Hello,

We supply the steering and radio sets for a large maker of radio-controlled cars. For its 1/16 scale range we need a small steering servo with a bracket that holds it down: 200,000 sets a year. Our customer reopens the price every spring, so we need 2.60 US dollars a set from you, and bought parts with more than one source.

The servo is for the 17 g class, without bracket. At 5 V and at most 2.5 W it must stall at 0.15 N m and turn 530 degrees a second unloaded. The link pulls 0.3 kg on a 15 mm horn for long spells. We steer 45 degrees each way, and set-up may ask for 80. Even turned by hand, it must never lose its position. Free play at the shaft: 2.5 degrees at most. A spring in our linkage takes the knocks. Expect dust, not water.

The amplifier is on our receiver, which cuts a stall within a minute. Its socket, 80 mm away, is five-way, 1.5 mm pitch, ZH pattern: two wires for drive, two for a 5 V reference good for 2 mA, one for a voltage that follows the angle.

The servo lies in a bay 47 mm wide, 40 mm along its shaft and 19 mm high, the shaft level and 6.5 to 7.5 mm above the floor. The floor has four 2.1 mm holes on 33 x 5.5 mm and takes two 1.4 mm thread-forming screws, 34.2 mm apart, on the centre line. Ribs that we can still move stop it sliding along its shaft. One car instead holds it at both ends by rubber grommets, 4.4 mm at the neck for a 2 mm plate, 36.6 mm apart. Our horns have the 25-tooth, 5.9 mm spline and a 2 mm thread-forming screw.

We assume the usual servo works: soldering and crimping lines, lathes, gear cutting, presses and moulding, with die casters, sinterers and motor, sensor and bearing makers nearby.

Regards,
Purchasing

The designer's answer:

**Decisions**

1. **What reaches the output.** Stall on a 15 mm horn is 0.15 / 0.015 = 10 N across the shaft. The steady pull is 0.3 x 9.81 x 0.015 = 0.044 N m, under a third of stall. Knocks go into the linkage's spring, so I fit no slip clutch. The amplifier is in the car, so there is no board inside.

2. **A small motor leaves a narrow window for the ratio.** A common brushed can, 12 mm across, 10 mm over its flats and 15 mm long, weighs 6 g with its shaft. The common 130 toy size weighs about as much as the whole servo may. This one gives 1.15 mN m at stall, 0.5 A at 5 V, and 18,000 rpm free. With 65 % assumed for the gears, torque asks for at least 0.15 / (0.00115 x 0.65) = 201:1. Speed allows at most 18,000 x 6 / 530 = 204:1, before gear drag. I take 202:1.

3. **Four meshes, because the bay is low.** Three equal meshes would need about 7:41 at the output.
   - At module 0.35 that wheel is 15.1 mm over its tips. Walls add 2.1 mm and the hold-down 2.6 mm, which makes 19.8 mm in a 19 mm bay.
   - At module 0.3 it fits the height, but its teeth carry 24 N / (5 x 0.3) = 16 N/mm², against 29 / (5 x 0.5) = 11.6 for the mesh that I choose.
   - Four meshes of 10:54, 10:37, 8:27 and 7:21, in modules 0.2, 0.3, 0.4 and 0.5, keep every wheel within 11.4 mm. The case is then 13.8 mm thick.

4. **Two gear axes, 7 mm apart.** The first and third gears share a fixed pin. The second runs loose on the output's axis, under the output gear. The motor stands 6.4 mm beyond the pin. The train folds back on itself, so the case is only 29 mm long and leaves 3.8 mm from each end to the grommet's centre.

5. **Acetal teeth, for the price.** Sintered or cut metal gears would be stronger but dearer. The last wheel is 5 mm wide. I estimate 50 MPa at its tooth roots at stall, against a yield of 65 MPa; this is to be tested. The motor pinion is nylon, which runs well against acetal.

6. **The sensor sits on the output itself.** On an axis of its own, a mesh like the last one would add 0.05 / 5.25 rad = 0.5 degree of error. A potentiometer on the output's axis reads the true angle, and its flatted 1.4 mm shaft turns with the gear. At 5 kilohm it draws 1 mA.

7. **The shaft's bearings.** The output runs in a brass bush in the roof, and below that on the sensor's shaft in a boss of the deck. Their middles are 11.1 mm apart. The horn puts 10 x 15 / 11.1 = 14 N on the bush, the last mesh 21 N, and the second gear a little more: about 40 N. Over 5.96 x 1.5 mm that is 4.5 MPa. A ball race would do no more for steering, and costs more.

8. **A hard pin for the idlers.** The last mesh pushes with 151 / (5.25 x cos 20°) = 31 N, 2.85 mm from the end of a 10.6 mm span: 31 x 7.75 x 2.85 / 10.6 = 65 N mm. On a 1.2 mm pin that is 380 MPa, easy for hardened bearing steel, which yields above 1,500 MPa.

9. **A case split across the shafts.** Two half shells split along the shafts would cut every bearing bore in two. I use three shells instead. The deck of the middle one holds motor, pin and sensor in one moulding, so one tool sets their centres; the gear cover has to match two of them at the top. Lips 0.5 mm high along the walls at both seams locate the covers and make dust turn a corner. The material is ABS: nylon takes up water, and half a percent of 7 mm is already more than the 0.03 mm that the centres may vary.

10. **Stops inside the track.** A tab on the output gear meets lugs in the cover at 90 degrees each way. The track is 220 degrees, so 20 are left at each end. The tab stands over three teeth that never mesh.

11. **The lead.** Five cores of 0.85 mm leave as a ribbon through a notch in the lower seam. A bead squeezes them to 0.65 mm, so a pull doesn't reach the solder. A 100 nF capacitor on the motor's tags helps to keep brush noise off the angle signal.

12. **Two ways to hold it.** Ears 2 mm thick grow from the gear cover, with 4.4 mm holes open to the ends, so that grommets push in. For the floor, a U-shaped bracket straddles the case just behind the ears. Four pegs locate it and two screws hold it.

**How each piece is made**

- Three case shells: ABS, injection moulded along the shaft with 0.6 degree of draft. All holes, ears and the notch lie in the draw, so there are no slides.
- Bracket: ABS, injection moulded along its legs.
- Compound and output gears: acetal, from three-plate moulds with three gates in sunk wells, so that they fill evenly and no gate stub rubs.
- Motor pinion: nylon, gated in the middle of its closed end, so the bore has no weld line.
- Bush: turned from brass tube and knurled outside.
- Bought: motor, potentiometer, capacitor, ground pin, two 1.4 x 24 mm screws, ribbon, plug and contacts.

**Order of assembly**

1. Press the pin through the deck until it stands on the partition.
2. Press the pinion on the motor shaft, and solder on the capacitor.
3. Press in the potentiometer, then the motor, from below.
4. Solder the cores, lay the ribbon in its notch and fit the bottom cover. Its props clamp motor and sensor by 0.04 mm.
5. Drop on the first, second and third gears, greased.
6. Push on the output gear with the wiper at mid-track and the tab at mid-travel.
7. Press the bush into the gear cover, fit the cover, and drive both screws from the base.

In the car, the plug, the horn's screw and two bracket screws free the servo. Its own two screws open both covers.

**Check against the brief**

- Stall torque 0.15 N m: 0.00115 x 202.3 x 0.65 = 0.151. To be tested, since it rests on the assumed efficiency and has no margin.
- Speed 530 degrees a second: missed. The motor's free speed gives 534, but gear drag takes some: 4 / 534 x 1.15 = 0.009 mN m at the motor uses up the margin, and four greased meshes take more. Before release, the 18,000 rpm motor must give way to one that runs faster unloaded at the same stall torque and current, by an amount to be set from the drag tested on a first gear train. The model still has the 18,000 rpm motor. At 2.5 W even a motor without losses ends at 2.5 / 0.00115 = 2,174 rad/s, or 20,800 rpm, so whether a real one can make up the drag is to be checked.
- 5 V, 2.5 W: not shown. The motor's nominal 0.5 A at stall takes all of it, with no margin for its spread or the sensor's 5 mW. Its maker must guarantee a maximum just under 0.5 A.
- Steady 0.3 kg at 15 mm: 0.044 N m against 0.05 rated. Motor heat and wear to be tested.
- Stall for up to a minute: not shown. 2.5 x 60 = 150 J could warm 6 g of steel by about 55 K, the winding more, and warm acetal yields sooner; both to be tested before release.
- Travel of 80 degrees: met, 90 each way. Position kept: the stops end the travel inside the track, but a full-speed run into them, or a hard turn by hand, is to be tested.
- Free play 2.5 degrees: 1.9 estimated, to be tested.
- 17 g: about 17 estimated, to be weighed.
- Bay 47 x 40 x 19 mm: met, with 42 x 35.7 x 16.4 mm. Shaft height: met, about 7 mm in 6.5 to 7.5. Level: missed, as the case's draft tilts the shaft by 0.6 degree; 0.2 mm pads under the base end must right it.
- Reference current: met, 1 mA of 2. Lead of 80 mm: met, just over 90 mm.
- Floor holes, grommets, horn spline and plug: met, with pegs on 33 x 5.5 mm, screws 34.2 mm and 4.4 mm ear holes 36.6 mm apart, 25 teeth on 5.9 mm, and five contacts at 1.5 mm.
- Dust: lips but no seals; to be tested.
- 2.60 dollars at 200,000 a year: not costed; quotes must settle it before release. Moulded gears, plain bearings and two case screws serve it. The faster motor may cost more and come from fewer makers; a second source for it, and for the potentiometer with its long hardened shaft, is to be confirmed.

**Weak spots that stay open**

- With its centres at their widest, the last mesh has a contact ratio of only about 1.06.
- Bores must hold 0.01 mm and centres 0.03 mm, tighter than ordinary moulding, so the tools need trimming after first shots.
- The lower bearing is steel in bare ABS; its wear is to be tested. If it is too great, a brass bush must go in.
- The bracket guides the case but doesn't clamp it. The servo can swing by 0.18 / 7.8 rad, about 1.3 degrees each way, which moves the horn 0.4 mm. The bay's movable ribs should take this up, by bearing on both ears; the buyer has yet to agree to that.

design.py (build123d, millimetres) builds the pieces and their assembly, and ends with product, the parts list, where each made piece names the folder of its shop programs. Its other words: bodies: what moves as one, the first standing still; joins: how the copies of a body hold; joints: a tree, each at 0 in the pose drawn; stops: copies that meet at the end of a range; couples: gears, screws, belts and cables; cables: drawn only; order: each copy with the way it comes from, and how far; show: about six seconds of the product at work; beside: lies by the product; part_of: the larger machine; yearly: how many are made in a year; spec: the ratings, loads, sizes and flows of such a product; drives: what moves each axis; tools: tool points with their payload. Part 1 of 2:

FILE: design.py
"""Five-wire 17 g steering servo for 1/16 scale cars, with its hold-down bracket.

The servo's pieces are drawn upright: z along the output shaft, x along the case toward the
output end, y through the thickness. Heights named H_ are measured from the base.
"""
from collections import namedtuple
from math import acos, cos, degrees, hypot, pi, prod, radians, sin, sqrt, tan

from build123d import *


# Case
CASE_L, CASE_T, CASE_R = 29, 13.8, 0.6
DRAFT = 0.6
H_SEAM_LOW, H_SEAM_HIGH, H_TOP = 6.3, 20.2, 31
INSIDE_R = 0.3
FIT = 0.05  # play of close seats
PLAY = 0.1  # at guides, and where faces must not meet
CRUSH = 0.04  # by which ribs and props press on motor and potentiometer
LEAD_IN, SMALL_LEAD_IN = 0.3, 0.15

# At each seam a lip of the lower shell stands inside a skirt of the upper one, from post to post
LIP_H, LIP_T, LIP_PLAY, LIP_LEAD_IN = 0.5, 0.5, 0.01, 0.1

# Axes; the tools are trimmed until the centres hold within 0.03, and the running bores and the journal within 0.01
OUTPUT_X, PIN_CENTRES = 7.5, 7
MOTOR_CENTRES = 6.4
PIN_X = OUTPUT_X - PIN_CENTRES
MOTOR_X = PIN_X - MOTOR_CENTRES

# Gear train, 202:1; shift is the pinion's profile shift, and the wheel's follows from the centres
# Play and seats can open the first mesh by 0.05 and the others by 0.08; the contact ratios are then 1.15, 1.09, 1.07 and 1.06.
# So opened, at stall, the tooth roots bear 25, 44, 46 and 50 MPa with their notch (acetal yields at 65), and a third of that at the rated torque.
# The output's lost motion is 1.9 degrees. There is no clutch: the car's servo saver takes the knocks.
# Teeth and bores are greased; the grease is not drawn
Mesh = namedtuple("Mesh", "centres module pinion wheel shift backlash pinion_tip wheel_tip way", defaults=[0])  # way: from pinion to wheel, degrees off +x
PRESSURE_ANGLE, TIP_CLEARANCE = 20, 0.3  # degrees, and a share of the module
MESH_1 = Mesh(MOTOR_CENTRES, 0.2, 10, 54, 0.45, 0.03, 2.5, 11.05)  # motor to first gear
MESH_2 = Mesh(PIN_CENTRES, 0.3, 10, 37, 0.25, 0.04, 3.65, 11.4)  # first to second gear
MESH_3 = Mesh(PIN_CENTRES, 0.4, 8, 27, 0.25, 0.04, 4.1, 11.3, way=180)  # second to third gear
MESH_4 = Mesh(PIN_CENTRES, 0.5, 7, 21, 0.2, 0.05, 4.65, 11.1)  # third gear to output
RATIO = prod(mesh.wheel / mesh.pinion for mesh in (MESH_1, MESH_2, MESH_3, MESH_4))
FACE_1, FACE_2, FACE_3, FACE_4 = 0.8, 1, 2.3, 5  # wheel widths
WHEEL_GAP, OUTPUT_GAP = 0.4, 0.3  # between wheels that overlap; end float and tilt leave 0.13 and 0.09
RIM_GAP = 0.13  # least room round the tips of a wheel
RUN, END_PLAY = 0.03, 0.05  # play of the running bores on the diameter, and at each thrust face
HUB_D, HUB_H = 2.3, 0.15  # thrust hub on each pinion, which keeps its teeth off the next gear
WEB_3, WEB_3_D = 1.3, (5, 7.6)  # web of the third gear
GATES, WELL_D, WELL_DEPTH = 3, 1.2, 0.25  # wells under each wheel, in which the gates break off
WELL_R, OUTPUT_WELL_R = 3, 3.5

# Middle case
MIDDLE_H = H_SEAM_HIGH - H_SEAM_LOW
MIDDLE_WALL = 1.35  # of the bottom cover too
H_DECK, DECK_T = 18.4, 1.1
H_UNDER_DECK = H_DECK - DECK_T
PIN_BOSS_D, PIN_BOSS_H = 3, 0.2
SHAFT_BOSS_D = 3.6  # lower bearing of the output's axis; its end carries the second gear, and any push on the horn
POT_BOSS_D, POT_BOSS_H = 6.4, 1.1  # seat of the potentiometer, under the deck
CRUSH_RIBS, CRUSH_RIB_R = 3, 0.4  # ribs that centre the motor in the deck
PARTITION_T, RIB_T = 1.2, 0.9
MOTOR_RIB_PITCH, POT_RIB_X = 3.6, (-4.6, -0.6)
MOTOR_RIB_H, POT_RIB_H = 9, 3

# Heights of the gears
H_GEAR_1 = H_DECK + PIN_BOSS_H + END_PLAY
H_GEAR_2 = H_GEAR_1 + FACE_1 + WHEEL_GAP
H_GEAR_3 = H_GEAR_2 + FACE_2 + WHEEL_GAP
H_OUTPUT = H_GEAR_3 + FACE_3 + OUTPUT_GAP

# Gear cover; its heights are measured from the upper seam
COVER_H = H_TOP - H_SEAM_HIGH
COVER_WALL, ROOF_T, LOW_ROOF_T = 1.05, 1.05, 1.2
BUSH_BOSS_D, BUSH_BOSS_H = 8.5, 0.9
H_CEILING = H_TOP - ROOF_T
H_BUSH_BOSS = H_CEILING - BUSH_BOSS_H
H_PIN_PAD = H_OUTPUT + FACE_4 + OUTPUT_GAP + END_PLAY
BLOCK_X, BLOCK_EDGE_R = 0.3, 0.55
LOW_ROOF, EDGE_R = 8.1, 0.3
SLOPE_X, SLOPE_END = -4.4, 6
PAD_W, PAD_X, PAD_FOOT_X = 11.8, -12.2, -13.2
PAD_ROOM_W = 6.8
BOSS_D, BOSS_HOLE_D, BOSS_SINK_D = 6.8, 1, 2
BOSS_ROOM_D, PIN_PAD_D = 5, 3.4
COLLAR_D, COLLAR_H, SHAFT_HOLE_D = 8, 0.2, 6.4
DIMPLE_X, DIMPLE_D, DIMPLE_DEPTH = -8.8, 2.4, 0.1
EAR_SPAN, EAR_T, EAR_R, EAR_EDGE_R = 42, 2, 0.5, 0.25
EAR_HOLE_PITCH, EAR_HOLE_D, EAR_MOUTH = 36.6, 4.4, 2.4

# Bottom cover
FLOOR_T = 1.1
RECESS_DEPTH, RECESS_R = 1.2, 1.55
PROP_T, POT_PROP_T, PROP_W = 1, 1.3, 1.7  # ribs whose crests clamp motor and potentiometer against the deck

# Corner posts: screws on one diagonal; on the other, pegs that lead the shells on to their lips
POST_X, POST_Y = 12.8, 5.2
SCREWS = [(-POST_X, -POST_Y), (POST_X, POST_Y)]
PEGS = [(-POST_X, POST_Y), (POST_X, -POST_Y)]
POST_R, COVER_POST_R = 1.7, 1.5
SCREW_D, SCREW_L, SCREW_HEAD_D, SCREW_HEAD_H = 1.4, 24, 2.7, 1.15
SCREW_TIP_D, SCREW_HEAD_R, CROSS_W, CROSS_DEPTH = 0.3, 0.5, 0.35, 0.7
SCREW_HOLE_D, PILOT_D, PILOT_DEPTH = 1.55, 1.1, 5.5  # 2.5 diameters of full thread
PEG_D, PEG_L, POST_HOLE_D = 1.45, 1.5, 1.6

# Output shaft: hobby servo spline, 25 teeth on 5.9 mm, for a horn with a 2 mm thread-forming screw
JOURNAL_D = 5.96
SPLINE_D, SPLINE_ROOT_D, SPLINE_TEETH, SPLINE_L = 5.9, 5.5, 25, 4.1  # teeth
H_SHAFT_END, SHAFT_END_CHAMFER = 35.7, 0.4
HORN_PILOT_D, HORN_PILOT_DEPTH = 1.6, 5.5
OUTPUT_POCKET_D, OUTPUT_POCKET_DEPTH = (3.9, 6.3), 3.4
TRAVEL = 90  # each way from the middle to the stops
TAB_ANGLE, LUG_ANGLE, STOP_GAP = 3 * 360 / MESH_4.wheel, 25, 0.15  # the tab spans three teeth
SOCKET_DEPTH, SOCKET_ROUND, SOCKET_PINCH = 4.5, 2, 0.03  # on the potentiometer's shaft: round first, then tight on its flat

# Output bush, knurled outside and pressed into the gear cover as far as a shoulder
BUSH_BORE, BUSH_D, BUSH_L, BUSH_CHAMFER = 6, 7, 1.6, 0.1
BUSH_PRESS = 0.05
H_BUSH = H_BUSH_BOSS

# Idler pin, pressed through the deck until it stands on the partition; the cover's seat takes its other end without play
PIN_D, PIN_L, PIN_PRESS = 1.2, 13.1, 0.02
H_PIN = H_UNDER_DECK

# Motor, N20 can size
MOTOR_D, MOTOR_FLATS, MOTOR_L = 12, 10, 15
MOTOR_BOSS_D, MOTOR_BOSS_H = 4, 0.7
MOTOR_SHAFT_D, MOTOR_SHAFT_OUT = 1, 3.1
MOTOR_TAG_Y, TAG_W, TAG_T, MOTOR_TAG_L = 3.4, 1.4, 0.3, 1
PINION_L, PINION_CAP, PINION_CHAMFER = 2.5, 0.5, 0.1  # the pinion's closed end takes its gate, and stops it on the shaft
PINION_PRESS = 0.03
H_PINION = H_UNDER_DECK + MOTOR_SHAFT_OUT + PINION_CAP - PINION_L
H_MOTOR_END = H_UNDER_DECK - MOTOR_L

# Potentiometer
POT_W, POT_TAIL, POT_H = 10, 5.6, 5
POT_PILOT_D, POT_PILOT_H, POT_PRESS, POT_BACK_T = 4, 1.2, 0.03, 1
POT_SHAFT_D, POT_FLAT = 1.4, 0.4
POT_TAG_X, POT_TAG_PITCH, POT_TAG_L = -4.4, 2.5, 2
H_POT = H_UNDER_DECK - POT_BOSS_H
H_POT_END = H_POT - POT_H

# Suppression capacitor
CAP_SIZE, CAP_REACH, CAP_LEAD_D = (3.2, 4, 2.2), 8.6, 0.5
H_MOTOR_WIRES = H_MOTOR_END - 0.6 * MOTOR_TAG_L

# Ribbon, and a plug with the pitch and width of a JST ZHR-5
CORE_D, CORES = 0.85, ("#8a5a2b", "#e0a818", "#f0eee8", "#c0281e", "#141414")
NOTCH_W = CORE_D * len(CORES) + 2 * PLAY
NOTCH_DEPTH, RIBBON_BEND_R = CORE_D + FIT, 3.3
GRIP_R, GRIP_H = 0.5, 0.25  # bead across the notch, which squeezes the cores by a quarter
H_RIBBON = H_SEAM_LOW - CORE_D / 2
PLUG_PITCH, PLUG_L, PLUG_W, PLUG_T = 1.5, 4.8, 7.8, 2.1
PLUG_FLANGE = (0.7, 9, 2.6)
PLUG_BUMP_X, PLUG_BUMP_PITCH, PLUG_BUMP_R = 3.2, 4.8, 0.5
CONTACT_SIZE, CONTACT_PIN_D = (3.6, 1.1, 1.3), 0.55
PLUG_NOSE = 0.5

# Bracket; it straddles the lying case just behind the ears, its legs guide the case's ends over their whole width,
# and its feet stand on the floor that the case lies on, with their pegs in it
BRACKET_PLAY = 0.1  # over the case's length, and under the bridge
BRACKET_OPENING, BRACKET_LEG_H = CASE_L + BRACKET_PLAY, CASE_T + BRACKET_PLAY
BRACKET_LEG_T, BRACKET_W, BRIDGE_T = 3.9, 7.8, 1.7
BRACKET_L = BRACKET_OPENING + 2 * BRACKET_LEG_T
BRACKET_CORNER_R, BRACKET_EDGE_R, BRACKET_INSIDE_R = 1.6, 0.5, 0.5
GROOVE_W, GROOVE_DEPTH = 3.2, 1.2
BRACKET_PILOT_D, BRACKET_PILOT_DEPTH = 1.1, 4  # for the car's two 1.4 mm thread-forming screws
BRACKET_RIBS, BRACKET_RIB_T, BRACKET_RIB_H, BRACKET_RIB_RAMP = 4, 0.95, 0.8, 6.5
BRACKET_PEG_D, BRACKET_PEG_L = 2, 1.2

ON_BASE = (Align.CENTER, Align.CENTER, Align.MIN)
FROM_TOP = (Align.CENTER, Align.CENTER, Align.MAX)


def lean(height):
    """How far a drafted wall moves in over that height."""
    return height * tan(radians(DRAFT))


def polar(radius, angle):
    return radius * cos(radians(angle)), radius * sin(radians(angle))


def involute(angle):
    return tan(angle) - angle


def toothing(mesh, teeth, shift, tip_d, mate_tip_d, first):
    """Outline of an involute spur gear with full-round roots and a tooth at the angle first; each of a pair gives half the backlash."""
    alpha, step = radians(PRESSURE_ANGLE), 360 / teeth
    pitch_r = mesh.module * teeth / 2
    base_r, tip_r = pitch_r * cos(alpha), tip_d / 2
    root_r = mesh.centres - mate_tip_d / 2 - TIP_CLEARANCE * mesh.module
    thickness = mesh.module * (pi / 2 + 2 * shift * tan(alpha)) - mesh.backlash / 2

    def half(radius):
        return degrees(thickness / (2 * pitch_r) + involute(alpha) - involute(acos(min(base_r / radius, 1))))

    round_r = mesh.module / 2
    for _ in range(20):  # the round that touches the root circle and both flanks
        round_r = (round_r + base_r * radians(step / 2 - half(root_r + round_r))) / 2
    foot_r = hypot(base_r, max(sqrt(max((root_r + round_r) ** 2 - base_r ** 2, 0)) - round_r, 0))
    flank = [foot_r + (tip_r - foot_r) * share for share in (0, 0.45, 1)]
    with BuildSketch(mode=Mode.PRIVATE) as outline:
        edges = []
        for k in range(teeth):
            at = first + k * step
            for side in (-1, 1):
                edges.append(Edge.make_three_point_arc(*[polar(r, at + side * half(r)) for r in flank]))
            edges.append(Edge.make_three_point_arc(*[polar(tip_r, at + side * half(tip_r)) for side in (-1, 0, 1)]))
            edges.append(Edge.make_three_point_arc(polar(foot_r, at + half(foot_r)), polar(root_r, at + step / 2), polar(foot_r, at + step - half(foot_r))))
        make_face(edges)
    return outline.sketch


def pinion_outline(mesh):
    """A tooth points at the wheel."""
    return toothing(mesh, mesh.pinion, mesh.shift, mesh.pinion_tip, mesh.wheel_tip, mesh.way)


def wheel_outline(mesh):
    """A gap faces the pinion."""
    alpha, teeth = radians(PRESSURE_ANGLE), mesh.pinion + mesh.wheel
    working = acos(mesh.module * teeth * cos(alpha) / (2 * mesh.centres))
    both_shifts = teeth * (involute(working) - involute(alpha)) / (2 * tan(alpha))
    return toothing(mesh, mesh.wheel, both_shifts - mesh.shift, mesh.wheel_tip, mesh.pinion_tip, mesh.way + 180 + 180 / mesh.wheel)


def corners(radius):
    """Sketch that fills the case's corners, rounded about the posts' axes."""
    side = 6
    with BuildSketch(mode=Mode.PRIVATE) as sketch:
        with GridLocations(2 * (POST_X - radius) + side, 2 * (POST_Y - radius) + side, 2, 2):
            RectangleRounded(side, side, radius)
    return sketch.sketch


def drafted(sketch, amount):
    """The sketch raised (or sunk) by amount, its walls leaning in by the draft."""
    with BuildPart(mode=Mode.PRIVATE) as prism:
        extrude(sketch, amount)
        walls = [f for f in prism.faces() if abs(f.normal_at().Z) < 0.5]
        draft(walls, Plane((0, 0, sketch.center().Z), z_dir=(0, 0, amount)), DRAFT)
    return prism.part


def room(wall, post_r, mouth, floor):
    """The inside of a shell, between its four corner posts, from the height of its mouth to that of its floor."""
    with BuildSketch(Plane.XY.offset(mouth), mode=Mode.PRIVATE) as outline:
        Rectangle(CASE_L - 2 * wall, CASE_T - 2 * wall)
    reach = 1.1 * (floor - mouth)  # the posts are rooted behind the floor
    with BuildSketch(Plane.XY.offset(mouth + reach), mode=Mode.PRIVATE) as posts:
        add(corners(post_r + lean(abs(reach))))
    with BuildPart(mode=Mode.PRIVATE) as inside:
        add(drafted(outline.sketch, floor - mouth))
        fillet(inside.edges().group_by(Axis.Z)[-1 if floor > mouth else 0], INSIDE_R)
        add([drafted(post, -reach) for post in posts.sketch.faces()], mode=Mode.SUBTRACT)
    return inside.part


def lip(wall, post_r, seam):
    """The inner part of four walls, raised above the seam between the posts, with a lead-in"""
    outside = wall - LIP_T
    with BuildPart(mode=Mode.PRIVATE) as ring:
        with BuildSketch(Plane.XY.offset(seam)):
            Rectangle(CASE_L - 2 * outside, CASE_T - 2 * outside)
        extrude(amount=LIP_H)
        chamfer(ring.edges().group_by(Axis.Z)[-1], LIP_LEAD_IN)
        with BuildSketch(Plane.XY.offset(seam)):
            Rectangle(CASE_L - 2 * wall, CASE_T - 2 * wall)
            add(corners(post_r + 2 * PLAY))
        extrude(amount=LIP_H, mode=Mode.SUBTRACT)
    return ring.part


def rebate(wall, post_r):
    """The room for such a lip in the shell above"""
    skirt = wall - LIP_T - LIP_PLAY
    with BuildPart(mode=Mode.PRIVATE) as step:
        with BuildSketch():
            Rectangle(CASE_L - 2 * skirt, CASE_T - 2 * skirt)
            add(corners(post_r + PLAY), mode=Mode.SUBTRACT)
        extrude(amount=LIP_H + FIT)
    return step.part


def gate_wells(radius):
    """Sunk into a wheel's underside, so that no gate stands above it"""
    with BuildPart(mode=Mode.PRIVATE) as wells:
        with PolarLocations(radius, GATES):
            Cone(WELL_D / 2, (WELL_D - WELL_DEPTH) / 2, WELL_DEPTH, align=ON_BASE)
    return wells.part


def sector(inner_r, outer_r, start, end, height, x=0):
    with BuildSketch(Plane.XY.offset(height).shift_origin((x, 0, height)), mode=Mode.PRIVATE) as sketch:
        Polygon((0, 0), polar(2 * outer_r, start), polar(2 * outer_r, end), align=None)
        Circle(outer_r, mode=Mode.INTERSECT)
        Circle(inner_r, mode=Mode.SUBTRACT)
    return sketch.sketch


def make_gear_cover():
    end, low_ceiling, ceiling = CASE_L / 2, LOW_ROOF - LOW_ROOF_T, COVER_H - ROOF_T
    pin_pad, bush_boss = H_PIN_PAD - H_SEAM_HIGH, H_BUSH_BOSS - H_SEAM_HIGH
    with BuildPart() as hollow:
        add(room(COVER_WALL, COVER_POST_R, 0, ceiling))
        with BuildSketch(Plane.XZ):
            step_x = BLOCK_X + COVER_WALL
            Polygon((-end, SLOPE_END - LOW_ROOF_T), (SLOPE_X, low_ceiling), (step_x, low_ceiling),
                    (step_x + lean(ceiling - low_ceiling), ceiling), (-end, ceiling), align=None)
        extrude(amount=CASE_T, both=True, mode=Mode.SUBTRACT)
        with BuildSketch(Plane.XZ):  # hollow of the pad
            Polygon((PAD_X + COVER_WALL / 2, COVER_WALL), (SLOPE_X, COVER_WALL), (SLOPE_X, low_ceiling),
                    (PAD_X + COVER_WALL, low_ceiling), align=None)
        extrude(amount=PAD_ROOM_W / 2, both=True)
        with BuildSketch(Plane.XY.offset(low_ceiling)):  # hollow of the boss
            with Locations((PIN_X, 0)):
                Circle(BOSS_ROOM_D / 2)
        extrude(amount=pin_pad - low_ceiling, taper=DRAFT)
        with Locations((PIN_X, 0, pin_pad)):
            Cylinder(PIN_PAD_D / 2, COVER_H - pin_pad, align=ON_BASE, mode=Mode.SUBTRACT)
        with Locations((OUTPUT_X, 0, bush_boss)):
            Cylinder(BUSH_BOSS_D / 2, ROOF_T, align=ON_BASE, mode=Mode.SUBTRACT)

    with BuildPart() as block:
        with BuildSketch():
            with Locations(((BLOCK_X + end) / 2, 0)):
                RectangleRounded(end - BLOCK_X, CASE_T, CASE_R)
        extrude(amount=COVER_H, taper=DRAFT)
        fillet(block.edges().group_by(Axis.Z)[-1], BLOCK_EDGE_R - lean(COVER_H))

    with BuildPart() as boss:
        with BuildSketch(Plane.XY.offset(low_ceiling)):
            with Locations((PIN_X, 0)):
                Circle(BOSS_D / 2)
        extrude(amount=COVER_H - low_ceiling, taper=DRAFT)
        fillet(boss.edges().group_by(Axis.Z)[-1], EDGE_R)

    with BuildSketch() as plan:
        RectangleRounded(EAR_SPAN, CASE_T, EAR_R)
        with GridLocations(EAR_HOLE_PITCH, 0, 2, 1):
            Circle(EAR_HOLE_D / 2, mode=Mode.SUBTRACT)
        with GridLocations(EAR_SPAN, 0, 2, 1):
            Rectangle(EAR_SPAN - EAR_HOLE_PITCH, EAR_MOUTH, mode=Mode.SUBTRACT)
        fillet([v for v in plan.vertices() if abs(v.X) > EAR_HOLE_PITCH / 2 and abs(abs(v.Y) - EAR_MOUTH / 2) < 0.01], EDGE_R)
    with BuildPart() as ears:
        add(drafted(plan.sketch, EAR_T))
        fillet(ears.edges().group_by(Axis.Z)[-1], EAR_EDGE_R)

    with BuildPart() as cover:
        with BuildSketch():
            RectangleRounded(CASE_L, CASE_T, CASE_R)
        extrude(amount=LOW_ROOF, taper=DRAFT)
        with BuildSketch(Plane.XZ):  # the roof falls toward the motor end
            Polygon((-end, SLOPE_END), (SLOPE_X, LOW_ROOF), (-end, LOW_ROOF), align=None)
        extrude(amount=CASE_T, both=True, mode=Mode.SUBTRACT)
        fillet([e for e in cover.edges() if e.bounding_box().min.Z > 1 and abs(e.center().X - SLOPE_X) > 0.01], EDGE_R)
        with BuildSketch(Plane.XZ):  # level pad between the falling rails
            Polygon((PAD_FOOT_X, SLOPE_END - COVER_WALL / 2), (SLOPE_X, SLOPE_END), (SLOPE_X, LOW_ROOF), (PAD_X, LOW_ROOF),
                    (PAD_FOOT_X, SLOPE_END + EDGE_R), align=None)
        extrude(amount=PAD_W / 2, both=True)
        add(block.part)
        add(boss.part)
        add(ears.part)
        with Locations((OUTPUT_X, 0, COVER_H)):
            Cone(COLLAR_D / 2, COLLAR_D / 2 - COLLAR_H, COLLAR_H, align=ON_BASE)
        with Locations((DIMPLE_X, 0, LOW_ROOF)):
            Cylinder(DIMPLE_D / 2, DIMPLE_DEPTH, align=FROM_TOP, mode=Mode.SUBTRACT)
        add(hollow.part, mode=Mode.SUBTRACT)
        add(rebate(COVER_WALL, POST_R), mode=Mode.SUBTRACT)

        # Shaft hole; behind it the bush seat
        seat_r = (BUSH_D - BUSH_PRESS) / 2
        with Locations((OUTPUT_X, 0, bush_boss)):
            Cylinder(SHAFT_HOLE_D / 2, COVER_H, align=ON_BASE, mode=Mode.SUBTRACT)
            Cylinder(seat_r, BUSH_L, align=ON_BASE, mode=Mode.SUBTRACT)
            Cone(seat_r + BUSH_CHAMFER, seat_r, BUSH_CHAMFER, align=ON_BASE, mode=Mode.SUBTRACT)

        # Pin seat, which ends in a smaller hole to the outside
        with Locations((PIN_X, 0, pin_pad)):
            Cylinder(BOSS_HOLE_D / 2, COVER_H, align=ON_BASE, mode=Mode.SUBTRACT)
            Cylinder(PIN_D / 2, H_PIN + PIN_L + PLAY - H_PIN_PAD, align=ON_BASE, mode=Mode.SUBTRACT)
            Cone(PIN_D / 2 + SMALL_LEAD_IN, PIN_D / 2, SMALL_LEAD_IN, align=ON_BASE, mode=Mode.SUBTRACT)
        with Locations((PIN_X, 0, COVER_H)):
            Cone(BOSS_HOLE_D / 2, BOSS_SINK_D / 2, EDGE_R, align=FROM_TOP, mode=Mode.SUBTRACT)

        # Stop lugs for the output gear's tab, tied to roof and boss
        for side in (-1, 1):
            start, stop = sorted(side * (TRAVEL + TAB_ANGLE / 2 + a) for a in (0, LUG_ANGLE))
            lug = sector(BUSH_BOSS_D / 2 - LEAD_IN, CASE_T / 2 - COVER_WALL / 2, start, stop, ceiling, OUTPUT_X)
            extrude(lug, -BUSH_BOSS_H)

        # Screw pilots and pegs
        with Locations(SCREWS):
            Cylinder(PILOT_D / 2, PILOT_DEPTH, align=ON_BASE, mode=Mode.SUBTRACT)
            Cone(SCREW_HOLE_D / 2, PILOT_D / 2, LEAD_IN, align=ON_BASE, mode=Mode.SUBTRACT)
        with Locations(PEGS):
            Cylinder(PEG_D / 2, PEG_L, align=FROM_TOP)
        chamfer(cover.edges().group_by(Axis.Z)[0], LEAD_IN)
    return cover.part


def make_middle_case():
    height, deck, under, pot = (h - H_SEAM_LOW for h in (H_SEAM_HIGH, H_DECK, H_UNDER_DECK, H_POT))
    with BuildPart() as case:
        with BuildSketch(Plane.XY.offset(height)):
            RectangleRounded(CASE_L, CASE_T, CASE_R)
        extrude(amount=-height, taper=DRAFT)

        # Room for motor and potentiometer, and the tray for the gears
        add(room(MIDDLE_WALL, POST_R, 0, under), mode=Mode.SUBTRACT)
        add(room(COVER_WALL, POST_R, height, deck), mode=Mode.SUBTRACT)
        with Locations((OUTPUT_X, 0, H_GEAR_2 - WHEEL_GAP - H_SEAM_LOW)):  # the posts give way to the second wheel
            Cylinder(MESH_2.wheel_tip / 2 + RIM_GAP, WHEEL_GAP + FACE_2, align=ON_BASE, mode=Mode.SUBTRACT)

        # Lip for the gear cover, and rebate for the bottom cover; the rim stays whole over the ribbon
        add(lip(COVER_WALL, POST_R, height))
        add(rebate(MIDDLE_WALL, POST_R), mode=Mode.SUBTRACT)
        with Locations((CASE_L / 2 - MIDDLE_WALL, 0)):
            Box(2 * LIP_T, NOTCH_W - 2 * PLAY, LIP_H + FIT, align=(Align.MIN, Align.CENTER, Align.MIN))

        # Partition; ribs that guide the motor, and ribs that pinch the potentiometer's flats
        ceiling = Plane.XY.offset(under)
        with BuildSketch(ceiling):
            with Locations((MOTOR_X + MOTOR_D / 2 + PLAY, 0)):
                Rectangle(PARTITION_T + 2 * lean(MOTOR_RIB_H), CASE_T - MIDDLE_WALL, align=(Align.MIN, Align.CENTER))
        extrude(amount=-MOTOR_RIB_H, taper=DRAFT)
        ribs = [(MOTOR_X + side * MOTOR_RIB_PITCH / 2, MOTOR_FLATS + 2 * PLAY, MOTOR_RIB_H, DRAFT) for side in (-1, 1)]
        ribs += [(OUTPUT_X + x, POT_W - 2 * CRUSH, POT_RIB_H, 0) for x in POT_RIB_X]
        for x, across, length, taper in ribs:
            with BuildSketch(ceiling):
                with Locations((x, 0)):
                    with GridLocations(0, across + MIDDLE_WALL, 1, 2):
                        Rectangle(RIB_T + 2 * lean(length), MIDDLE_WALL)
            extrude(amount=-length, taper=taper)
            chamfer([e for e in case.edges(Select.LAST).filter_by(Axis.X) if abs(e.center().Z + length - under) < 0.01
                     and abs(e.center().Y) < across / 2 + 2 * PLAY and abs(e.center().X - x) < 0.01], SMALL_LEAD_IN)

        # Seat of the idler pin
        seat_r = (PIN_D - PIN_PRESS) / 2
        with Locations((PIN_X, 0, deck)):
            Cylinder(PIN_BOSS_D / 2, PIN_BOSS_H, align=ON_BASE)
        with Locations((PIN_X, 0, deck + PIN_BOSS_H)):
            Cylinder(seat_r, PIN_BOSS_H + DECK_T, align=FROM_TOP, mode=Mode.SUBTRACT)
            Cone(seat_r, seat_r + SMALL_LEAD_IN, SMALL_LEAD_IN, align=FROM_TOP, mode=Mode.SUBTRACT)

        # Seat of the motor
        seat_r = MOTOR_BOSS_D / 2
        with BuildSketch(ceiling):
            with Locations((MOTOR_X, 0)):
                Circle(seat_r + PLAY)
                with PolarLocations(seat_r - CRUSH + CRUSH_RIB_R, CRUSH_RIBS):
                    Circle(CRUSH_RIB_R, mode=Mode.SUBTRACT)
        extrude(amount=DECK_T, mode=Mode.SUBTRACT)
        with Locations((MOTOR_X, 0, under)):
            Cone(seat_r + LEAD_IN, seat_r - PLAY, LEAD_IN, align=ON_BASE, mode=Mode.SUBTRACT)

        # Seat of the potentiometer's pilot, and over it the bearing of its shaft
        seat_r, bore_r, floor = (POT_PILOT_D - POT_PRESS) / 2, (POT_SHAFT_D + RUN) / 2, pot + POT_PILOT_H + PLAY
        with BuildSketch(Plane.XY.offset(deck)):
            with Locations((OUTPUT_X, 0)):
                Circle(SHAFT_BOSS_D / 2)
            with Locations((PIN_X, 0)):
                Circle(MESH_1.wheel_tip / 2 + RIM_GAP, mode=Mode.SUBTRACT)
        extrude(amount=H_GEAR_2 - END_PLAY - H_DECK)
        with Locations((OUTPUT_X, 0, pot)):
            Cylinder(POT_BOSS_D / 2, POT_BOSS_H, align=ON_BASE)
            Cylinder(bore_r, H_GEAR_2 - H_POT, align=ON_BASE, mode=Mode.SUBTRACT)
            Cylinder(seat_r, floor - pot, align=ON_BASE, mode=Mode.SUBTRACT)
            Cone(seat_r + SMALL_LEAD_IN, seat_r, SMALL_LEAD_IN, align=ON_BASE, mode=Mode.SUBTRACT)
        with Locations((OUTPUT_X, 0, floor)):
            Cone(bore_r + LEAD_IN, bore_r, LEAD_IN, align=ON_BASE, mode=Mode.SUBTRACT)

        # Holes for screws and pegs, drafted from both ends
        with Locations([(x, y, height / 2) for x, y in SCREWS + PEGS]):
            mouth_r = POST_HOLE_D / 2
            Cone(mouth_r, mouth_r - lean(height / 2), height / 2, align=FROM_TOP, mode=Mode.SUBTRACT)
            Cone(mouth_r - lean(height / 2), mouth_r, height / 2, align=ON_BASE, mode=Mode.SUBTRACT)
    return case.part


def make_bottom_cover():
    inset = lean(MIDDLE_H)  # it goes on flush from the middle case's drafted walls
    with BuildPart() as cover:
        with BuildSketch(Plane.XY.offset(H_SEAM_LOW)):
            RectangleRounded(CASE_L - 2 * inset, CASE_T - 2 * inset, CASE_R - inset)
        extrude(amount=-H_SEAM_LOW, taper=DRAFT)
        fillet(cover.edges().group_by(Axis.Z)[0], EDGE_R)
        extrude(corners(RECESS_R), RECESS_DEPTH, mode=Mode.SUBTRACT)

        # Room, with a step over each corner recess
        step = RECESS_DEPTH + COVER_WALL
        add(room(MIDDLE_WALL, POST_R, H_SEAM_LOW, step), mode=Mode.SUBTRACT)
        add(room(MIDDLE_WALL, RECESS_R + COVER_WALL, H_SEAM_LOW, FLOOR_T), mode=Mode.SUBTRACT)
        add(lip(MIDDLE_WALL, POST_R, H_SEAM_LOW))

        # Props under motor and potentiometer
        with Locations((MOTOR_X, 0, FLOOR_T)):
            with GridLocations(MOTOR_D - 3 * PROP_T, 0, 2, 1):
                Box(PROP_T, 2 * PROP_W, H_MOTOR_END + CRUSH - FLOOR_T, align=ON_BASE)
        chamfer(cover.edges(Select.LAST).filter_by(Axis.Y).group_by(Axis.Z)[-1], LEAD_IN)
        prop_h, inside = H_POT_END + CRUSH - FLOOR_T, CASE_T / 2 - MIDDLE_WALL - 2 * PLAY
        with BuildSketch(Plane.XY.offset(FLOOR_T)):
            with Locations((OUTPUT_X + PROP_T, 0)):
                with GridLocations(0, 2 * inside - PROP_W, 1, 2):
                    Rectangle(POT_PROP_T + 2 * lean(prop_h), PROP_W)
        extrude(amount=prop_h, taper=DRAFT)
        chamfer(cover.edges().group_by(Axis.Z)[-1].filter_by(Axis.Y), LEAD_IN)
        with BuildSketch(Plane.XY.offset(FLOOR_T)):  # webs that tie the tall props to the walls
            with Locations((OUTPUT_X + PROP_T, 0)):
                with GridLocations(0, 2 * inside, 1, 2):
                    Rectangle(PROP_T, PROP_W)
        extrude(amount=H_SEAM_LOW - FLOOR_T - 2 * PLAY, taper=DRAFT)

        # Notch and bead that grip the ribbon, screw holes and pegs
        with Locations((CASE_L / 2, 0, H_SEAM_LOW - NOTCH_DEPTH)):
            Box(3 * MIDDLE_WALL, NOTCH_W, NOTCH_DEPTH + LIP_H, align=ON_BASE, mode=Mode.SUBTRACT)
        with Locations(((CASE_L - MIDDLE_WALL - inset) / 2, 0, H_SEAM_LOW - NOTCH_DEPTH + GRIP_H - GRIP_R)):
            Cylinder(GRIP_R, NOTCH_W, rotation=(90, 0, 0))
        with Locations(SCREWS):
            Cylinder(SCREW_HOLE_D / 2, H_SEAM_LOW, align=ON_BASE, mode=Mode.SUBTRACT)
        with Locations([(x, y, H_SEAM_LOW) for x, y in PEGS]):
            Cylinder(PEG_D / 2, PEG_L, align=ON_BASE)
        chamfer([e for e in cover.edges() if abs(e.center().Z - H_SEAM_LOW - PEG_L) < 0.01], LEAD_IN)
    return cover.part


def compound_gear(wheel_mesh, face, pinion_mesh, height, shaft_d, web=None):
    """A wheel with a pinion and a thrust hub on top, running loose on a shaft"""
    bore_r, teeth_h = (shaft_d + RUN) / 2, height - HUB_H
    with BuildPart() as pinion:
        extrude(pinion_outline(pinion_mesh), teeth_h)
        with Locations((0, 0, teeth_h)):  # the teeth's ends lead into the next wheel
            end_r = pinion_mesh.pinion_tip / 2 - PINION_CHAMFER
            Cone(end_r + teeth_h, end_r, teeth_h, align=FROM_TOP, mode=Mode.INTERSECT)

    with BuildPart() as gear:
        extrude(wheel_outline(wheel_mesh), face)
        if web:
            with BuildSketch(Plane.XY.offset(web)):
                Circle(WEB_3_D[1] / 2)
                Circle(WEB_3_D[0] / 2, mode=Mode.SUBTRACT)
            extrude(amount=face, mode=Mode.SUBTRACT)
        add(pinion.part)
        Cylinder(HUB_D / 2, height, align=ON_BASE)
        Cylinder(bore_r, height, align=ON_BASE, mode=Mode.SUBTRACT)
        Cone(bore_r + SMALL_LEAD_IN, bore_r, SMALL_LEAD_IN, align=ON_BASE, mode=Mode.SUBTRACT)
        add(gate_wells(WELL_R), mode=Mode.SUBTRACT)
    return gear.part


def make_first_gear():
    return compound_gear(MESH_1, FACE_1, MESH_2, H_GEAR_3 - END_PLAY - H_GEAR_1, PIN_D)


def make_second_gear():
    return compound_gear(MESH_2, FACE_2, MESH_3, H_OUTPUT - END_PLAY - H_GEAR_2, POT_SHAFT_D)


def make_third_gear():
    return compound_gear(MESH_3, FACE_3, MESH_4, H_PIN_PAD - END_PLAY - H_GEAR_3, PIN_D, WEB_3)


def make_output_gear():
    height = H_SHAFT_END - H_OUTPUT
    with BuildPart() as spline:
        with BuildSketch(Plane.XY.offset(height - SPLINE_L)):
            step = 360 / SPLINE_TEETH
            middle_r = (SPLINE_D + SPLINE_ROOT_D) / 4
            make_face([Edge.make_three_point_arc(polar(middle_r, (k + at - 0.25) * step), polar(d / 2, (k + at) * step), polar(middle_r, (k + at + 0.25) * step))
                       for k in range(SPLINE_TEETH) for d, at in ((SPLINE_D, 0), (SPLINE_ROOT_D, 0.5))])
        extrude(amount=SPLINE_L)
        with Locations((0, 0, height)):
            end_r = SPLINE_D / 2 - SHAFT_END_CHAMFER
            Cone(end_r + SPLINE_L, end_r, SPLINE_L, align=FROM_TOP, mode=Mode.INTERSECT)

    with BuildPart() as gear:
        extrude(wheel_outline(MESH_4), FACE_4)
        Cylinder(BUSH_D / 2 - BUSH_CHAMFER, H_BUSH - END_PLAY - H_OUTPUT, align=ON_BASE)  # thrust shoulder

        # Stop tab: it fills the gaps of teeth that never mesh, and rises outside the bush's boss
        for inner_r, top in ((JOURNAL_D / 2, FACE_4), (BUSH_BOSS_D / 2 + PLAY, H_CEILING - STOP_GAP - H_OUTPUT)):
            extrude(sector(inner_r, MESH_4.wheel_tip / 2, -TAB_ANGLE / 2, TAB_ANGLE / 2, 0), top)
        Cylinder(JOURNAL_D / 2, height - SPLINE_L, align=ON_BASE)
        add(spline.part)
        with BuildSketch():  # cored for an even wall
            Circle(OUTPUT_POCKET_D[1] / 2)
            Circle(OUTPUT_POCKET_D[0] / 2, mode=Mode.SUBTRACT)
        extrude(amount=OUTPUT_POCKET_DEPTH, mode=Mode.SUBTRACT)
        add(gate_wells(OUTPUT_WELL_R), mode=Mode.SUBTRACT)

        # Socket that turns the potentiometer; its floor stays off the shaft's end
        socket_r = POT_SHAFT_D / 2
        with BuildSketch():
            Circle(socket_r)
            split(bisect_by=Plane.YZ.offset(POT_FLAT - SOCKET_PINCH), keep=Keep.BOTTOM)
        extrude(amount=SOCKET_DEPTH + LEAD_IN, mode=Mode.SUBTRACT)
        Cylinder(socket_r, SOCKET_ROUND, align=ON_BASE, mode=Mode.SUBTRACT)
        Cone(socket_r + SMALL_LEAD_IN, socket_r, SMALL_LEAD_IN, align=ON_BASE, mode=Mode.SUBTRACT)
        with Locations((0, 0, SOCKET_ROUND)):
            Cone(socket_r, POT_FLAT / 2, socket_r - POT_FLAT / 2, align=ON_BASE, mode=Mode.SUBTRACT)

        # Pilot for the horn's screw
        with Locations((0, 0, height)):
            Cylinder(HORN_PILOT_D / 2, HORN_PILOT_DEPTH, align=FROM_TOP, mode=Mode.SUBTRACT)
            Cone(HORN_PILOT_D / 2, HORN_PILOT_D / 2 + LEAD_IN, LEAD_IN, align=FROM_TOP, mode=Mode.SUBTRACT)
    return gear.part


def make_motor_pinion():
    bore_r = (MOTOR_SHAFT_D - PINION_PRESS) / 2
    with BuildPart() as pinion:
        extrude(pinion_outline(MESH_1), PINION_L)
        with Locations((0, 0, PINION_L)):  # the teeth's ends lead into the wheel
            end_r = MESH_1.pinion_tip / 2 - PINION_CHAMFER
            Cone(end_r + PINION_L, end_r, PINION_L, align=FROM_TOP, mode=Mode.INTERSECT)
        Cylinder(bore_r, PINION_L - PINION_CAP, align=ON_BASE, mode=Mode.SUBTRACT)
        Cone(bore_r + PINION_CHAMFER, 0, bore_r + PINION_CHAMFER, align=ON_BASE, mode=Mode.SUBTRACT)
    return pinion.part


def make_output_bush():
    with BuildPart() as bush:
        Cylinder(BUSH_D / 2, BUSH_L, align=ON_BASE)
        Cylinder(BUSH_BORE / 2, BUSH_L, align=ON_BASE, mode=Mode.SUBTRACT)
        rims = bush.edges().filter_by(GeomType.CIRCLE)
        chamfer([e for e in rims if e.radius > BUSH_BORE / 2 + FIT or e.center().Z < BUSH_L / 2], BUSH_CHAMFER)
    return bush.part


def make_bracket():
    top, rib_end = BRACKET_LEG_H + BRIDGE_T, BRACKET_L / 2 - BRACKET_EDGE_R - EDGE_R
    with BuildPart() as bracket:
        with BuildSketch():
            Rectangle(BRACKET_L, BRACKET_W)
        extrude(amount=top, taper=DRAFT)
        fillet(bracket.edges().group_by(Axis.Z)[-1].filter_by(Axis.Y), BRACKET_CORNER_R)
        fillet([e for e in bracket.edges() if e.center().Z > 1 and abs(e.center().Y) > 1], BRACKET_EDGE_R)
        with BuildSketch(Plane.XZ) as opening:
            Trapezoid(BRACKET_OPENING + 2 * lean(BRACKET_LEG_H), BRACKET_LEG_H, 90 - DRAFT, align=(Align.CENTER, Align.MIN))
            fillet(opening.vertices().group_by(Axis.Y)[-1], BRACKET_INSIDE_R)
        extrude(amount=BRACKET_W, both=True, mode=Mode.SUBTRACT)
        with BuildSketch():  # a groove down the inside of each leg
            Rectangle(BRACKET_OPENING + 2 * GROOVE_DEPTH, GROOVE_W)
        extrude(amount=BRACKET_LEG_H, taper=DRAFT, mode=Mode.SUBTRACT)

        # Ribs along the bridge, running out toward the corners
        spread = BRACKET_W - 2 * lean(top) - BRACKET_RIB_T - BRACKET_EDGE_R
        for k in range(BRACKET_RIBS):
            with BuildPart() as rib:
                with BuildSketch(Plane.XZ.offset(spread * (k / (BRACKET_RIBS - 1) - 0.5))):
                    Polygon((-rib_end, top - BRACKET_EDGE_R), (rib_end, top - BRACKET_EDGE_R), (rib_end - BRACKET_RIB_RAMP, top + BRACKET_RIB_H),
                            (BRACKET_RIB_RAMP - rib_end, top + BRACKET_RIB_H), align=None)
                extrude(amount=BRACKET_RIB_T / 2, both=True)
                fillet([e for e in rib.edges() if e.center().Z > top and e.length > 2], EDGE_R)

        with GridLocations(BRACKET_L - BRACKET_LEG_T, (BRACKET_W + GROOVE_W) / 2, 2, 2):
            Cylinder(BRACKET_PEG_D / 2, BRACKET_PEG_L, align=FROM_TOP)
        chamfer(bracket.edges().group_by(Axis.Z)[0], EDGE_R)
        with GridLocations(BRACKET_L - BRACKET_LEG_T + GROOVE_DEPTH, 0, 2, 1):  # screw pilots
            Cylinder(BRACKET_PILOT_D / 2, BRACKET_PILOT_DEPTH, align=ON_BASE, mode=Mode.SUBTRACT)
            Cone(BRACKET_PILOT_D / 2 + SMALL_LEAD_IN, BRACKET_PILOT_D / 2, SMALL_LEAD_IN, align=ON_BASE, mode=Mode.SUBTRACT)
    return bracket.part


def make_motor():
    """Can, end cap and tags; the front face is z = 0"""
    with BuildPart() as motor:
        with BuildSketch():
            Circle(MOTOR_D / 2)
            Rectangle(MOTOR_D, MOTOR_FLATS, mode=Mode.INTERSECT)
        extrude(amount=-MOTOR_L)
        chamfer(motor.edges().group_by(Axis.Z)[-1], EDGE_R)
        Cylinder(MOTOR_BOSS_D / 2, MOTOR_BOSS_H, align=ON_BASE)
        with Locations((0, 0, -MOTOR_L)):
            Cylinder(MOTOR_BOSS_D / 2, MOTOR_BOSS_H, align=FROM_TOP)
            with GridLocations(0, 2 * MOTOR_TAG_Y, 1, 2):
                Box(TAG_W, TAG_T, MOTOR_TAG_L, align=FROM_TOP)
        with Locations((0, 0, MOTOR_BOSS_H)):
            Cylinder((MOTOR_SHAFT_D + FIT) / 2, MOTOR_L + MOTOR_BOSS_H, align=FROM_TOP, mode=Mode.SUBTRACT)
    return motor.part


def make_motor_shaft():
    with BuildPart() as shaft:
        with Locations((0, 0, MOTOR_SHAFT_OUT)):
            Cylinder(MOTOR_SHAFT_D / 2, MOTOR_SHAFT_OUT + MOTOR_L - FIT, align=FROM_TOP)
        chamfer(shaft.edges().group_by(Axis.Z)[-1], PINION_CHAMFER)
    return shaft.part


def make_potentiometer():
    """Housing, pilot and three tags; the face that bears on its seat is z = 0"""
    with BuildPart() as pot:
        with BuildSketch():
            Circle(POT_W / 2)
            Rectangle(POT_TAIL, POT_W, align=(Align.MAX, Align.CENTER))
        extrude(amount=-POT_H)
        chamfer(pot.edges().group_by(Axis.Z)[-1], EDGE_R)
        Cylinder(POT_PILOT_D / 2, POT_PILOT_H, align=ON_BASE)
        with Locations((POT_TAG_X, 0, -POT_H)):
            with GridLocations(0, POT_TAG_PITCH, 1, 3):
                Box(TAG_T, TAG_W, POT_TAG_L, align=FROM_TOP)
        with Locations((0, 0, POT_PILOT_H)):
            Cylinder((POT_SHAFT_D + FIT) / 2, POT_PILOT_H + POT_H - POT_BACK_T, align=FROM_TOP, mode=Mode.SUBTRACT)
    return pot.part


def make_potentiometer_shaft():
    foot, output = POT_BACK_T + PLAY - POT_H, H_OUTPUT - H_POT
    with BuildPart() as shaft:
        with Locations((0, 0, foot)):
            Cylinder(POT_SHAFT_D / 2, output + SOCKET_DEPTH - foot, align=ON_BASE)
        chamfer(shaft.edges().group_by(Axis.Z)[-1], LEAD_IN)
        with Locations((POT_FLAT, 0, output + SOCKET_ROUND - PLAY)):
            Box(POT_SHAFT_D, POT_SHAFT_D, SOCKET_DEPTH, align=(Align.MIN, Align.CENTER, Align.MIN), mode=Mode.SUBTRACT)
    return shaft.part


def make_capacitor():
    """Its leads run from the motor's tags at x = 0 to the body"""
    lead_y = MOTOR_TAG_Y - TAG_T / 2 - CAP_LEAD_D / 2
    with BuildPart() as capacitor:
        with Locations((CAP_REACH, 0, -CAP_LEAD_D)):
            Box(*CAP_SIZE, align=ON_BASE)
        fillet(capacitor.edges(), CAP_LEAD_D)
        for side in (-1, 1):
            with BuildLine() as lead:
                FilletPolyline((-TAG_W / 2, side * lead_y), (CAP_REACH, side * lead_y), (CAP_REACH, side * CAP_LEAD_D), radius=CAP_LEAD_D)
            with BuildSketch(Plane(lead.line @ 0, z_dir=lead.line % 0)):
                Circle(CAP_LEAD_D / 2)
            sweep(path=lead.line)
    return capacitor.part


def make_idler_pin():
    with BuildPart() as pin:
        Cylinder(PIN_D / 2, PIN_L, align=ON_BASE)
        chamfer(pin.edges().filter_by(GeomType.CIRCLE), PIN_D / 10)
    return pin.part


def make_case_screw():
    with BuildPart() as screw:
        with BuildSketch(Plane.XZ):
            Polygon((0, -SCREW_L), (SCREW_TIP_D / 2, -SCREW_L), (SCREW_D / 2, 0.8 * SCREW_D - SCREW_L), (SCREW_D / 2, 0), (SCREW_HEAD_D / 2, 0),
                    (SCREW_HEAD_D / 2, SCREW_HEAD_H), (0, SCREW_HEAD_H), align=None)
        revolve(axis=Axis.Z)
        fillet(screw.edges().group_by(Axis.Z)[-1], SCREW_HEAD_R)
        with Locations((0, 0, SCREW_HEAD_H)):  # cross recess
            for angle in (0, 90):
                Box(SCREW_D, CROSS_W, CROSS_DEPTH, rotation=(0, 0, angle), align=FROM_TOP, mode=Mode.SUBTRACT)
    return screw.part


def make_plug():
    """The wires enter at x = 0, the row of contacts runs along y, the detents stand on +z."""
    along = (Align.MIN, Align.CENTER, Align.CENTER)
    with BuildPart() as plug:
        Box(PLUG_L, PLUG_W, PLUG_T, align=along)
        chamfer(plug.edges().group_by(Axis.X)[-1], SMALL_LEAD_IN)
        Box(*PLUG_FLANGE, align=along)
        with Locations((PLUG_BUMP_X, 0, PLUG_T / 2)):
            with GridLocations(0, PLUG_BUMP_PITCH, 1, 2):
                Cone(PLUG_BUMP_R, PLUG_BUMP_R / 2, EDGE_R, align=ON_BASE)
        with GridLocations(0, PLUG_PITCH, 1, len(CORES)):
            Box(PLUG_L - PLUG_NOSE, *CONTACT_SIZE[1:], align=along, mode=Mode.SUBTRACT)
            Box(PLUG_L, CONTACT_PIN_D + SMALL_LEAD_IN, CONTACT_PIN_D + SMALL_LEAD_IN, align=along, mode=Mode.SUBTRACT)
    return plug.part


def make_plug_contact():
    """Crimp barrel at x = 0, socket at the far end"""
    length = CONTACT_SIZE[0]
    with BuildPart() as contact:
        Box(*CONTACT_SIZE, align=(Align.MIN, Align.CENTER, Align.CENTER))
        with BuildSketch(Plane.YZ):
            Circle(CORE_D / 2)
        extrude(amount=length / 3, mode=Mode.SUBTRACT)
        with BuildSketch(Plane.YZ.offset(length)):
            Circle(CONTACT_PIN_D / 2)
        extrude(amount=-length / 2, mode=Mode.SUBTRACT)
    return contact.part


SERVO = Location(Plane((H_TOP, 0, CASE_T / 2), x_dir=(0, 1, 0), z_dir=(-1, 0, 0)))
PLUG_TURN, PLUG_LEAN = 166, 19
PLUG_Z = PLUG_FLANGE[1] / 2 * cos(radians(PLUG_LEAN)) + PLUG_FLANGE[2] / 2 * sin(radians(PLUG_LEAN))
PLUG = Pos(-5.6, -13, PLUG_Z) * Rot(Z=PLUG_TURN) * Rot(X=PLUG_LEAN - 90)
BRACKET = Pos(32.6, -24.8, BRACKET_W / 2) * Rot(Z=-2) * Rot(X=90 + DRAFT)
CONTACT_X = PLUG_L - PLUG_NOSE - CONTACT_SIZE[0]
CONTACT_YS = [PLUG_PITCH * (k - 2) for k in range(len(CORES))]
UP, DOWN = [-1, 0, 0], [1, 0, 0]  # along the servo's shaft, as it lies


def in_servo(x, y, height):
    return [round(v, 3) for v in (SERVO * Pos(x, y, height)).position]


def in_plug(x, y):
    return [round(v, 3) for v in (PLUG * Pos(x, y, 0)).position]


# The ribbon's loop round the base and through the ear: its middle, and its lean from upright toward the inside of the loop
RIBBON_LOOP = [((32, 17.3, 6.9), 0), ((36.4, 14.9, 6.9), -3), ((41.4, 6.6, 6.9), -6), ((43.6, -3.4, 6.9), -16), ((41.6, -12.6, 6.9), -12),
               ((37.3, -17.1, 6.9), -3), ((28.6, -19.5, 6.9), 14), ((18.2, -18.8, 6.9), 16)]

def core_way(k):
    """Points and directions of core k, from its tag to its contact."""
    across, stations = CORE_D * (k - 2), []

    def servo_station(point, way):
        stations.append((in_servo(*point), [-way[2], way[0], -way[1]]))

    if k < 3:  # track end, wiper, track end
        x, y = OUTPUT_X + POT_TAG_X + (TAG_T + CORE_D) / 2, POT_TAG_PITCH * (k - 1)
        servo_station((x, y, H_POT_END - POT_TAG_L / 2), (0, 0, -1))
        servo_station((x, y, H_POT_END - POT_TAG_L), (0, 0, -1))
        servo_station((x + 4.5, (y + 3 * across) / 4, H_RIBBON + 0.2), (1, (across - y) / 7, -0.15))
    else:  # motor
        y = (MOTOR_TAG_Y + (TAG_T + CORE_D) / 2) * (-1 if k == 3 else 1)
        servo_station((MOTOR_X, y, H_MOTOR_WIRES), (1, 0, 0))
        servo_station((2, y, H_MOTOR_WIRES), (1, 0, 0))
        servo_station((8.5, (y + 9 * across) / 10, 3.9), (1, (across - y) / 11, 0.75))
    servo_station((CASE_L / 2 - MIDDLE_WALL - 0.4, across, H_RIBBON), (1, 0, 0))
    servo_station((CASE_L / 2, across, H_RIBBON), (1, 0, 0))
    servo_station((CASE_L / 2 + RIBBON_BEND_R, across, H_RIBBON - RIBBON_BEND_R), (0, 0, -1))

    ear = [(H_TOP - H_SEAM_HIGH - EAR_T / 2, -EAR_HOLE_PITCH / 2, CASE_T / 2), 16]
    middles = [Vector(stations[-1][0]) + Vector(0, 0, across), *(Vector(p) for p, _ in RIBBON_LOOP + [ear]), Vector(1, -16.4, 6.2), Vector(in_plug(0, 0))]
    for i, (_, tilt) in enumerate(RIBBON_LOOP + [ear, (None, 18)], 1):
        before, after = middles[i] - middles[i - 1], middles[i + 1] - middles[i]
        way = (before.normalized() * after.length + after.normalized() * before.length).normalized()
        inward = way.cross(Vector(0, 0, 1)).normalized()
        point = middles[i] - (Vector(0, 0, cos(radians(tilt))) + inward * sin(radians(tilt))) * across
        stations.append(([round(v, 3) for v in point], [round(v, 3) for v in way]))
    into_plug = [*polar(1, PLUG_TURN), 0]
    stations += [(in_plug(x, CONTACT_YS[k]), into_plug) for x in (0, CONTACT_X + CONTACT_SIZE[0] / 3)]
    return [["case", point, way] for point, way in stations]


if __name__ == "__main__":
    screw, contact = make_case_screw(), make_plug_contact()
    assembly = Compound(children=[
        SERVO * Location((0, 0, H_SEAM_LOW)) * make_middle_case(),  # Middle case-1
        SERVO * Location((0, 0, H_SEAM_HIGH)) * make_gear_cover(),  # Gear cover-1
        SERVO * Location((0, 0, 0)) * make_bottom_cover(),  # Bottom cover-1
        SERVO * Location((MOTOR_X, 0, H_UNDER_DECK)) * make_motor(),  # Motor-1
        SERVO * Location((MOTOR_X, 0, H_UNDER_DECK)) * make_motor_shaft(),  # Motor shaft-1
        SERVO * Location((MOTOR_X, 0, H_PINION)) * make_motor_pinion(),  # Motor pinion-1
        SERVO * Location((MOTOR_X, 0, H_MOTOR_WIRES)) * make_capacitor(),  # Capacitor-1
        SERVO * Location((OUTPUT_X, 0, H_POT)) * make_potentiometer(),  # Potentiometer-1
        SERVO * Location((OUTPUT_X, 0, H_POT)) * make_potentiometer_shaft(),  # Potentiometer shaft-1
        SERVO * Location((PIN_X, 0, H_PIN)) * make_idler_pin(),  # Idler pin-1
        SERVO * Location((PIN_X, 0, H_GEAR_1)) * make_first_gear(),  # First gear-1
        SERVO * Location((OUTPUT_X, 0, H_GEAR_2)) * make_second_gear(),  # Second gear-1
        SERVO * Location((PIN_X, 0, H_GEAR_3)) * make_third_gear(),  # Third gear-1
        SERVO * Location((OUTPUT_X, 0, H_OUTPUT)) * make_output_gear(),  # Output gear-1
        SERVO * Location((OUTPUT_X, 0, H_BUSH)) * make_output_bush(),  # Output bush-1
        *[SERVO * Location((x, y, RECESS_DEPTH), (180, 0, 0)) * screw for x, y in SCREWS],  # Case screw
        PLUG * make_plug(),  # Plug-1
        *[PLUG * Location((CONTACT_X, y, 0)) * contact for y in CONTACT_YS],  # Plug contact
        BRACKET * make_bracket(),  # Bracket-1
    ])

MOTOR_RPM, MOTOR_STALL, EFFICIENCY = 18000, 1.15, 0.65  # free speed, stall torque in mN m, and the four meshes together
HORN_R = 15  # the car's horn
MOTOR = f"brushed DC motor N20, 5 V, {MOTOR_RPM} rpm, stall {MOTOR_STALL} mN m at 0.5 A, plain {MOTOR_SHAFT_D} mm shaft"
POTENTIOMETER = f"servo potentiometer 5k linear, 220 degrees, {POT_SHAFT_D} mm hardened stainless D shaft"
CRIMP_PLUG = "servo lead plug, 5 V supply and feedback, JST ZH pattern, five crimp contacts at 1.5 mm, 1 A"
CONTACTS = [f"Plug contact-{k + 1}" for k in range(len(CORES))]
STALL_TORQUE = round(MOTOR_STALL / 1000 * RATIO * EFFICIENCY, 2)  # N m
FREE_SPEED = round(MOTOR_RPM * 6 / RATIO)  # degrees a second


def hinge(name, x, height, **more):
    return {"name": name, "type": "hinge", "on": "case", "moves": name, "at": in_servo(x, 0, height), "axis": UP, **more}


def geared(follows, drive, mesh, pinion, wheel):
    return {"follows": follows, "drive": drive, "ratio": -mesh.wheel / mesh.pinion, "between": [pinion, wheel]}


product = {
    "name": "Five-wire 17 g steering servo with hold-down bracket",
    "yearly": 200000,
    "pieces": {
        "Gear cover": {"folder": "gear_cover", "material": "ABS", "finish": "#111214 plastic"},
        "Middle case": {"folder": "middle_case", "material": "ABS", "finish": "#111214 plastic"},
        "Bottom cover": {"folder": "bottom_cover", "material": "ABS", "finish": "#111214 plastic"},
        "Bracket": {"folder": "bracket", "material": "ABS", "finish": "#111214 plastic"},
        "Motor pinion": {"folder": "motor_pinion", "material": "PA6", "finish": "white plastic"},
        "First gear": {"folder": "first_gear", "material": "acetal (POM)", "finish": "white plastic"},
        "Second gear": {"folder": "second_gear", "material": "acetal (POM)", "finish": "white plastic"},
        "Third gear": {"folder": "third_gear", "material": "acetal (POM)", "finish": "white plastic"},
        "Output gear": {"folder": "output_gear", "material": "acetal (POM)", "finish": "#dcdcc4 plastic"},
        "Output bush": {"folder": "output_bush", "material": "brass C360", "finish": "brass"},
        "Motor": {"bought": MOTOR, "material": "steel", "finish": "zinc steel", "grams": 5.9},
        "Motor shaft": {"bought": MOTOR, "material": "steel", "finish": "steel", "grams": 0.11},
        "Potentiometer": {"bought": POTENTIOMETER, "finish": "#7fbf5a plastic", "grams": 1.3},
        "Potentiometer shaft": {"bought": POTENTIOMETER, "material": "stainless steel 420", "finish": "steel", "grams": 0.2},
        "Capacitor": {"bought": "ceramic capacitor 100 nF 50 V, leaded", "finish": "#d9a040 plastic", "grams": 0.1},
        "Idler pin": {"bought": f"hardened and ground steel pin {PIN_D} h6 x {PIN_L}, 60 HRC", "material": "bearing steel 100Cr6", "finish": "steel", "grams": 0.11},
        "Case screw": {"bought": f"TAPPING {SCREW_D}x{SCREW_L}", "finish": "blackened steel"},
        "Plug": {"bought": CRIMP_PLUG, "material": "PA6", "finish": "#f2f1ea plastic", "grams": 0.1},  # PA66
        "Plug contact": {"bought": CRIMP_PLUG, "material": "phosphor bronze", "finish": "tin", "grams": 0.02},
    },
    "bodies": {
        "case": ["Middle case-1"],
        "output": ["Output gear-1", "Potentiometer shaft-1"],
        "third gear": ["Third gear-1"],
        "second gear": ["Second gear-1"],
        "first gear": ["First gear-1"],
        "rotor": ["Motor shaft-1", "Motor pinion-1"],
    },
    # The motor is clamped between deck and props; the pinch of the deck's crush ribs is not listed as a join
    "joins": [
        ["Motor pinion-1", "Motor shaft-1", "press"],
        ["Output bush-1", "Gear cover-1", "press"],
        ["Idler pin-1", "Middle case-1", "press"],
        ["Potentiometer-1", "Middle case-1", "press"],
        ["Capacitor-1", "Motor-1", "solder"],
    ],
    "joints": [
        hinge("output", OUTPUT_X, H_BUSH + BUSH_L / 2, range=[-TRAVEL, TRAVEL]),
        hinge("third gear", PIN_X, H_GEAR_3),
        hinge("second gear", OUTPUT_X, H_GEAR_2 + FACE_2),  # it runs on the potentiometer's shaft, but its angle counts from the case
        hinge("first gear", PIN_X, H_GEAR_1),
        hinge("rotor", MOTOR_X, H_UNDER_DECK),
    ],
    "stops": [{"joint": "output", "at": at, "between": ["Output gear-1", "Gear cover-1"]} for at in (-TRAVEL, TRAVEL)],
    "couples": [
        geared("third gear", "output", MESH_4, "Third gear-1", "Output gear-1"),
        geared("second gear", "third gear", MESH_3, "Second gear-1", "Third gear-1"),
        geared("first gear", "second gear", MESH_2, "First gear-1", "Second gear-1"),
        geared("rotor", "first gear", MESH_1, "Motor pinion-1", "First gear-1"),
    ],
    "drives": [{"joint": "output", "by": ["Motor-1", "Motor shaft-1"], "rated": round(STALL_TORQUE / 3, 2), "peak": STALL_TORQUE, "speed": FREE_SPEED, "brake": False}],
    "tools": [{"on": "Output gear-1", "at": in_servo(OUTPUT_X + HORN_R, 0, H_SHAFT_END), "payload_kg": 0.3}],
    # The servo holds no board: amplifier and stop are on the car's receiver, beyond the plug, which has to cut a stall (2.5 W) within a minute.
    # Motor rail: 5 V, 0.5 A at stall, from the receiver's H-bridge, by the red and black cores (28 AWG) to the motor's tags, 100 nF across them.
    # Sensor rail: 5 V, 1 mA, from the receiver's reference, by the brown and white cores to the ends of the 5k track.
    # Feedback: the wiper, by the yellow core to the receiver's analogue input.
    # The five cables are one bonded ribbon, split at its ends, soldered to the tags and crimped in the contacts
    "cables": [{"d": CORE_D, "finish": f"{colour} plastic", "through": core_way(k)} for k, colour in enumerate(CORES)],
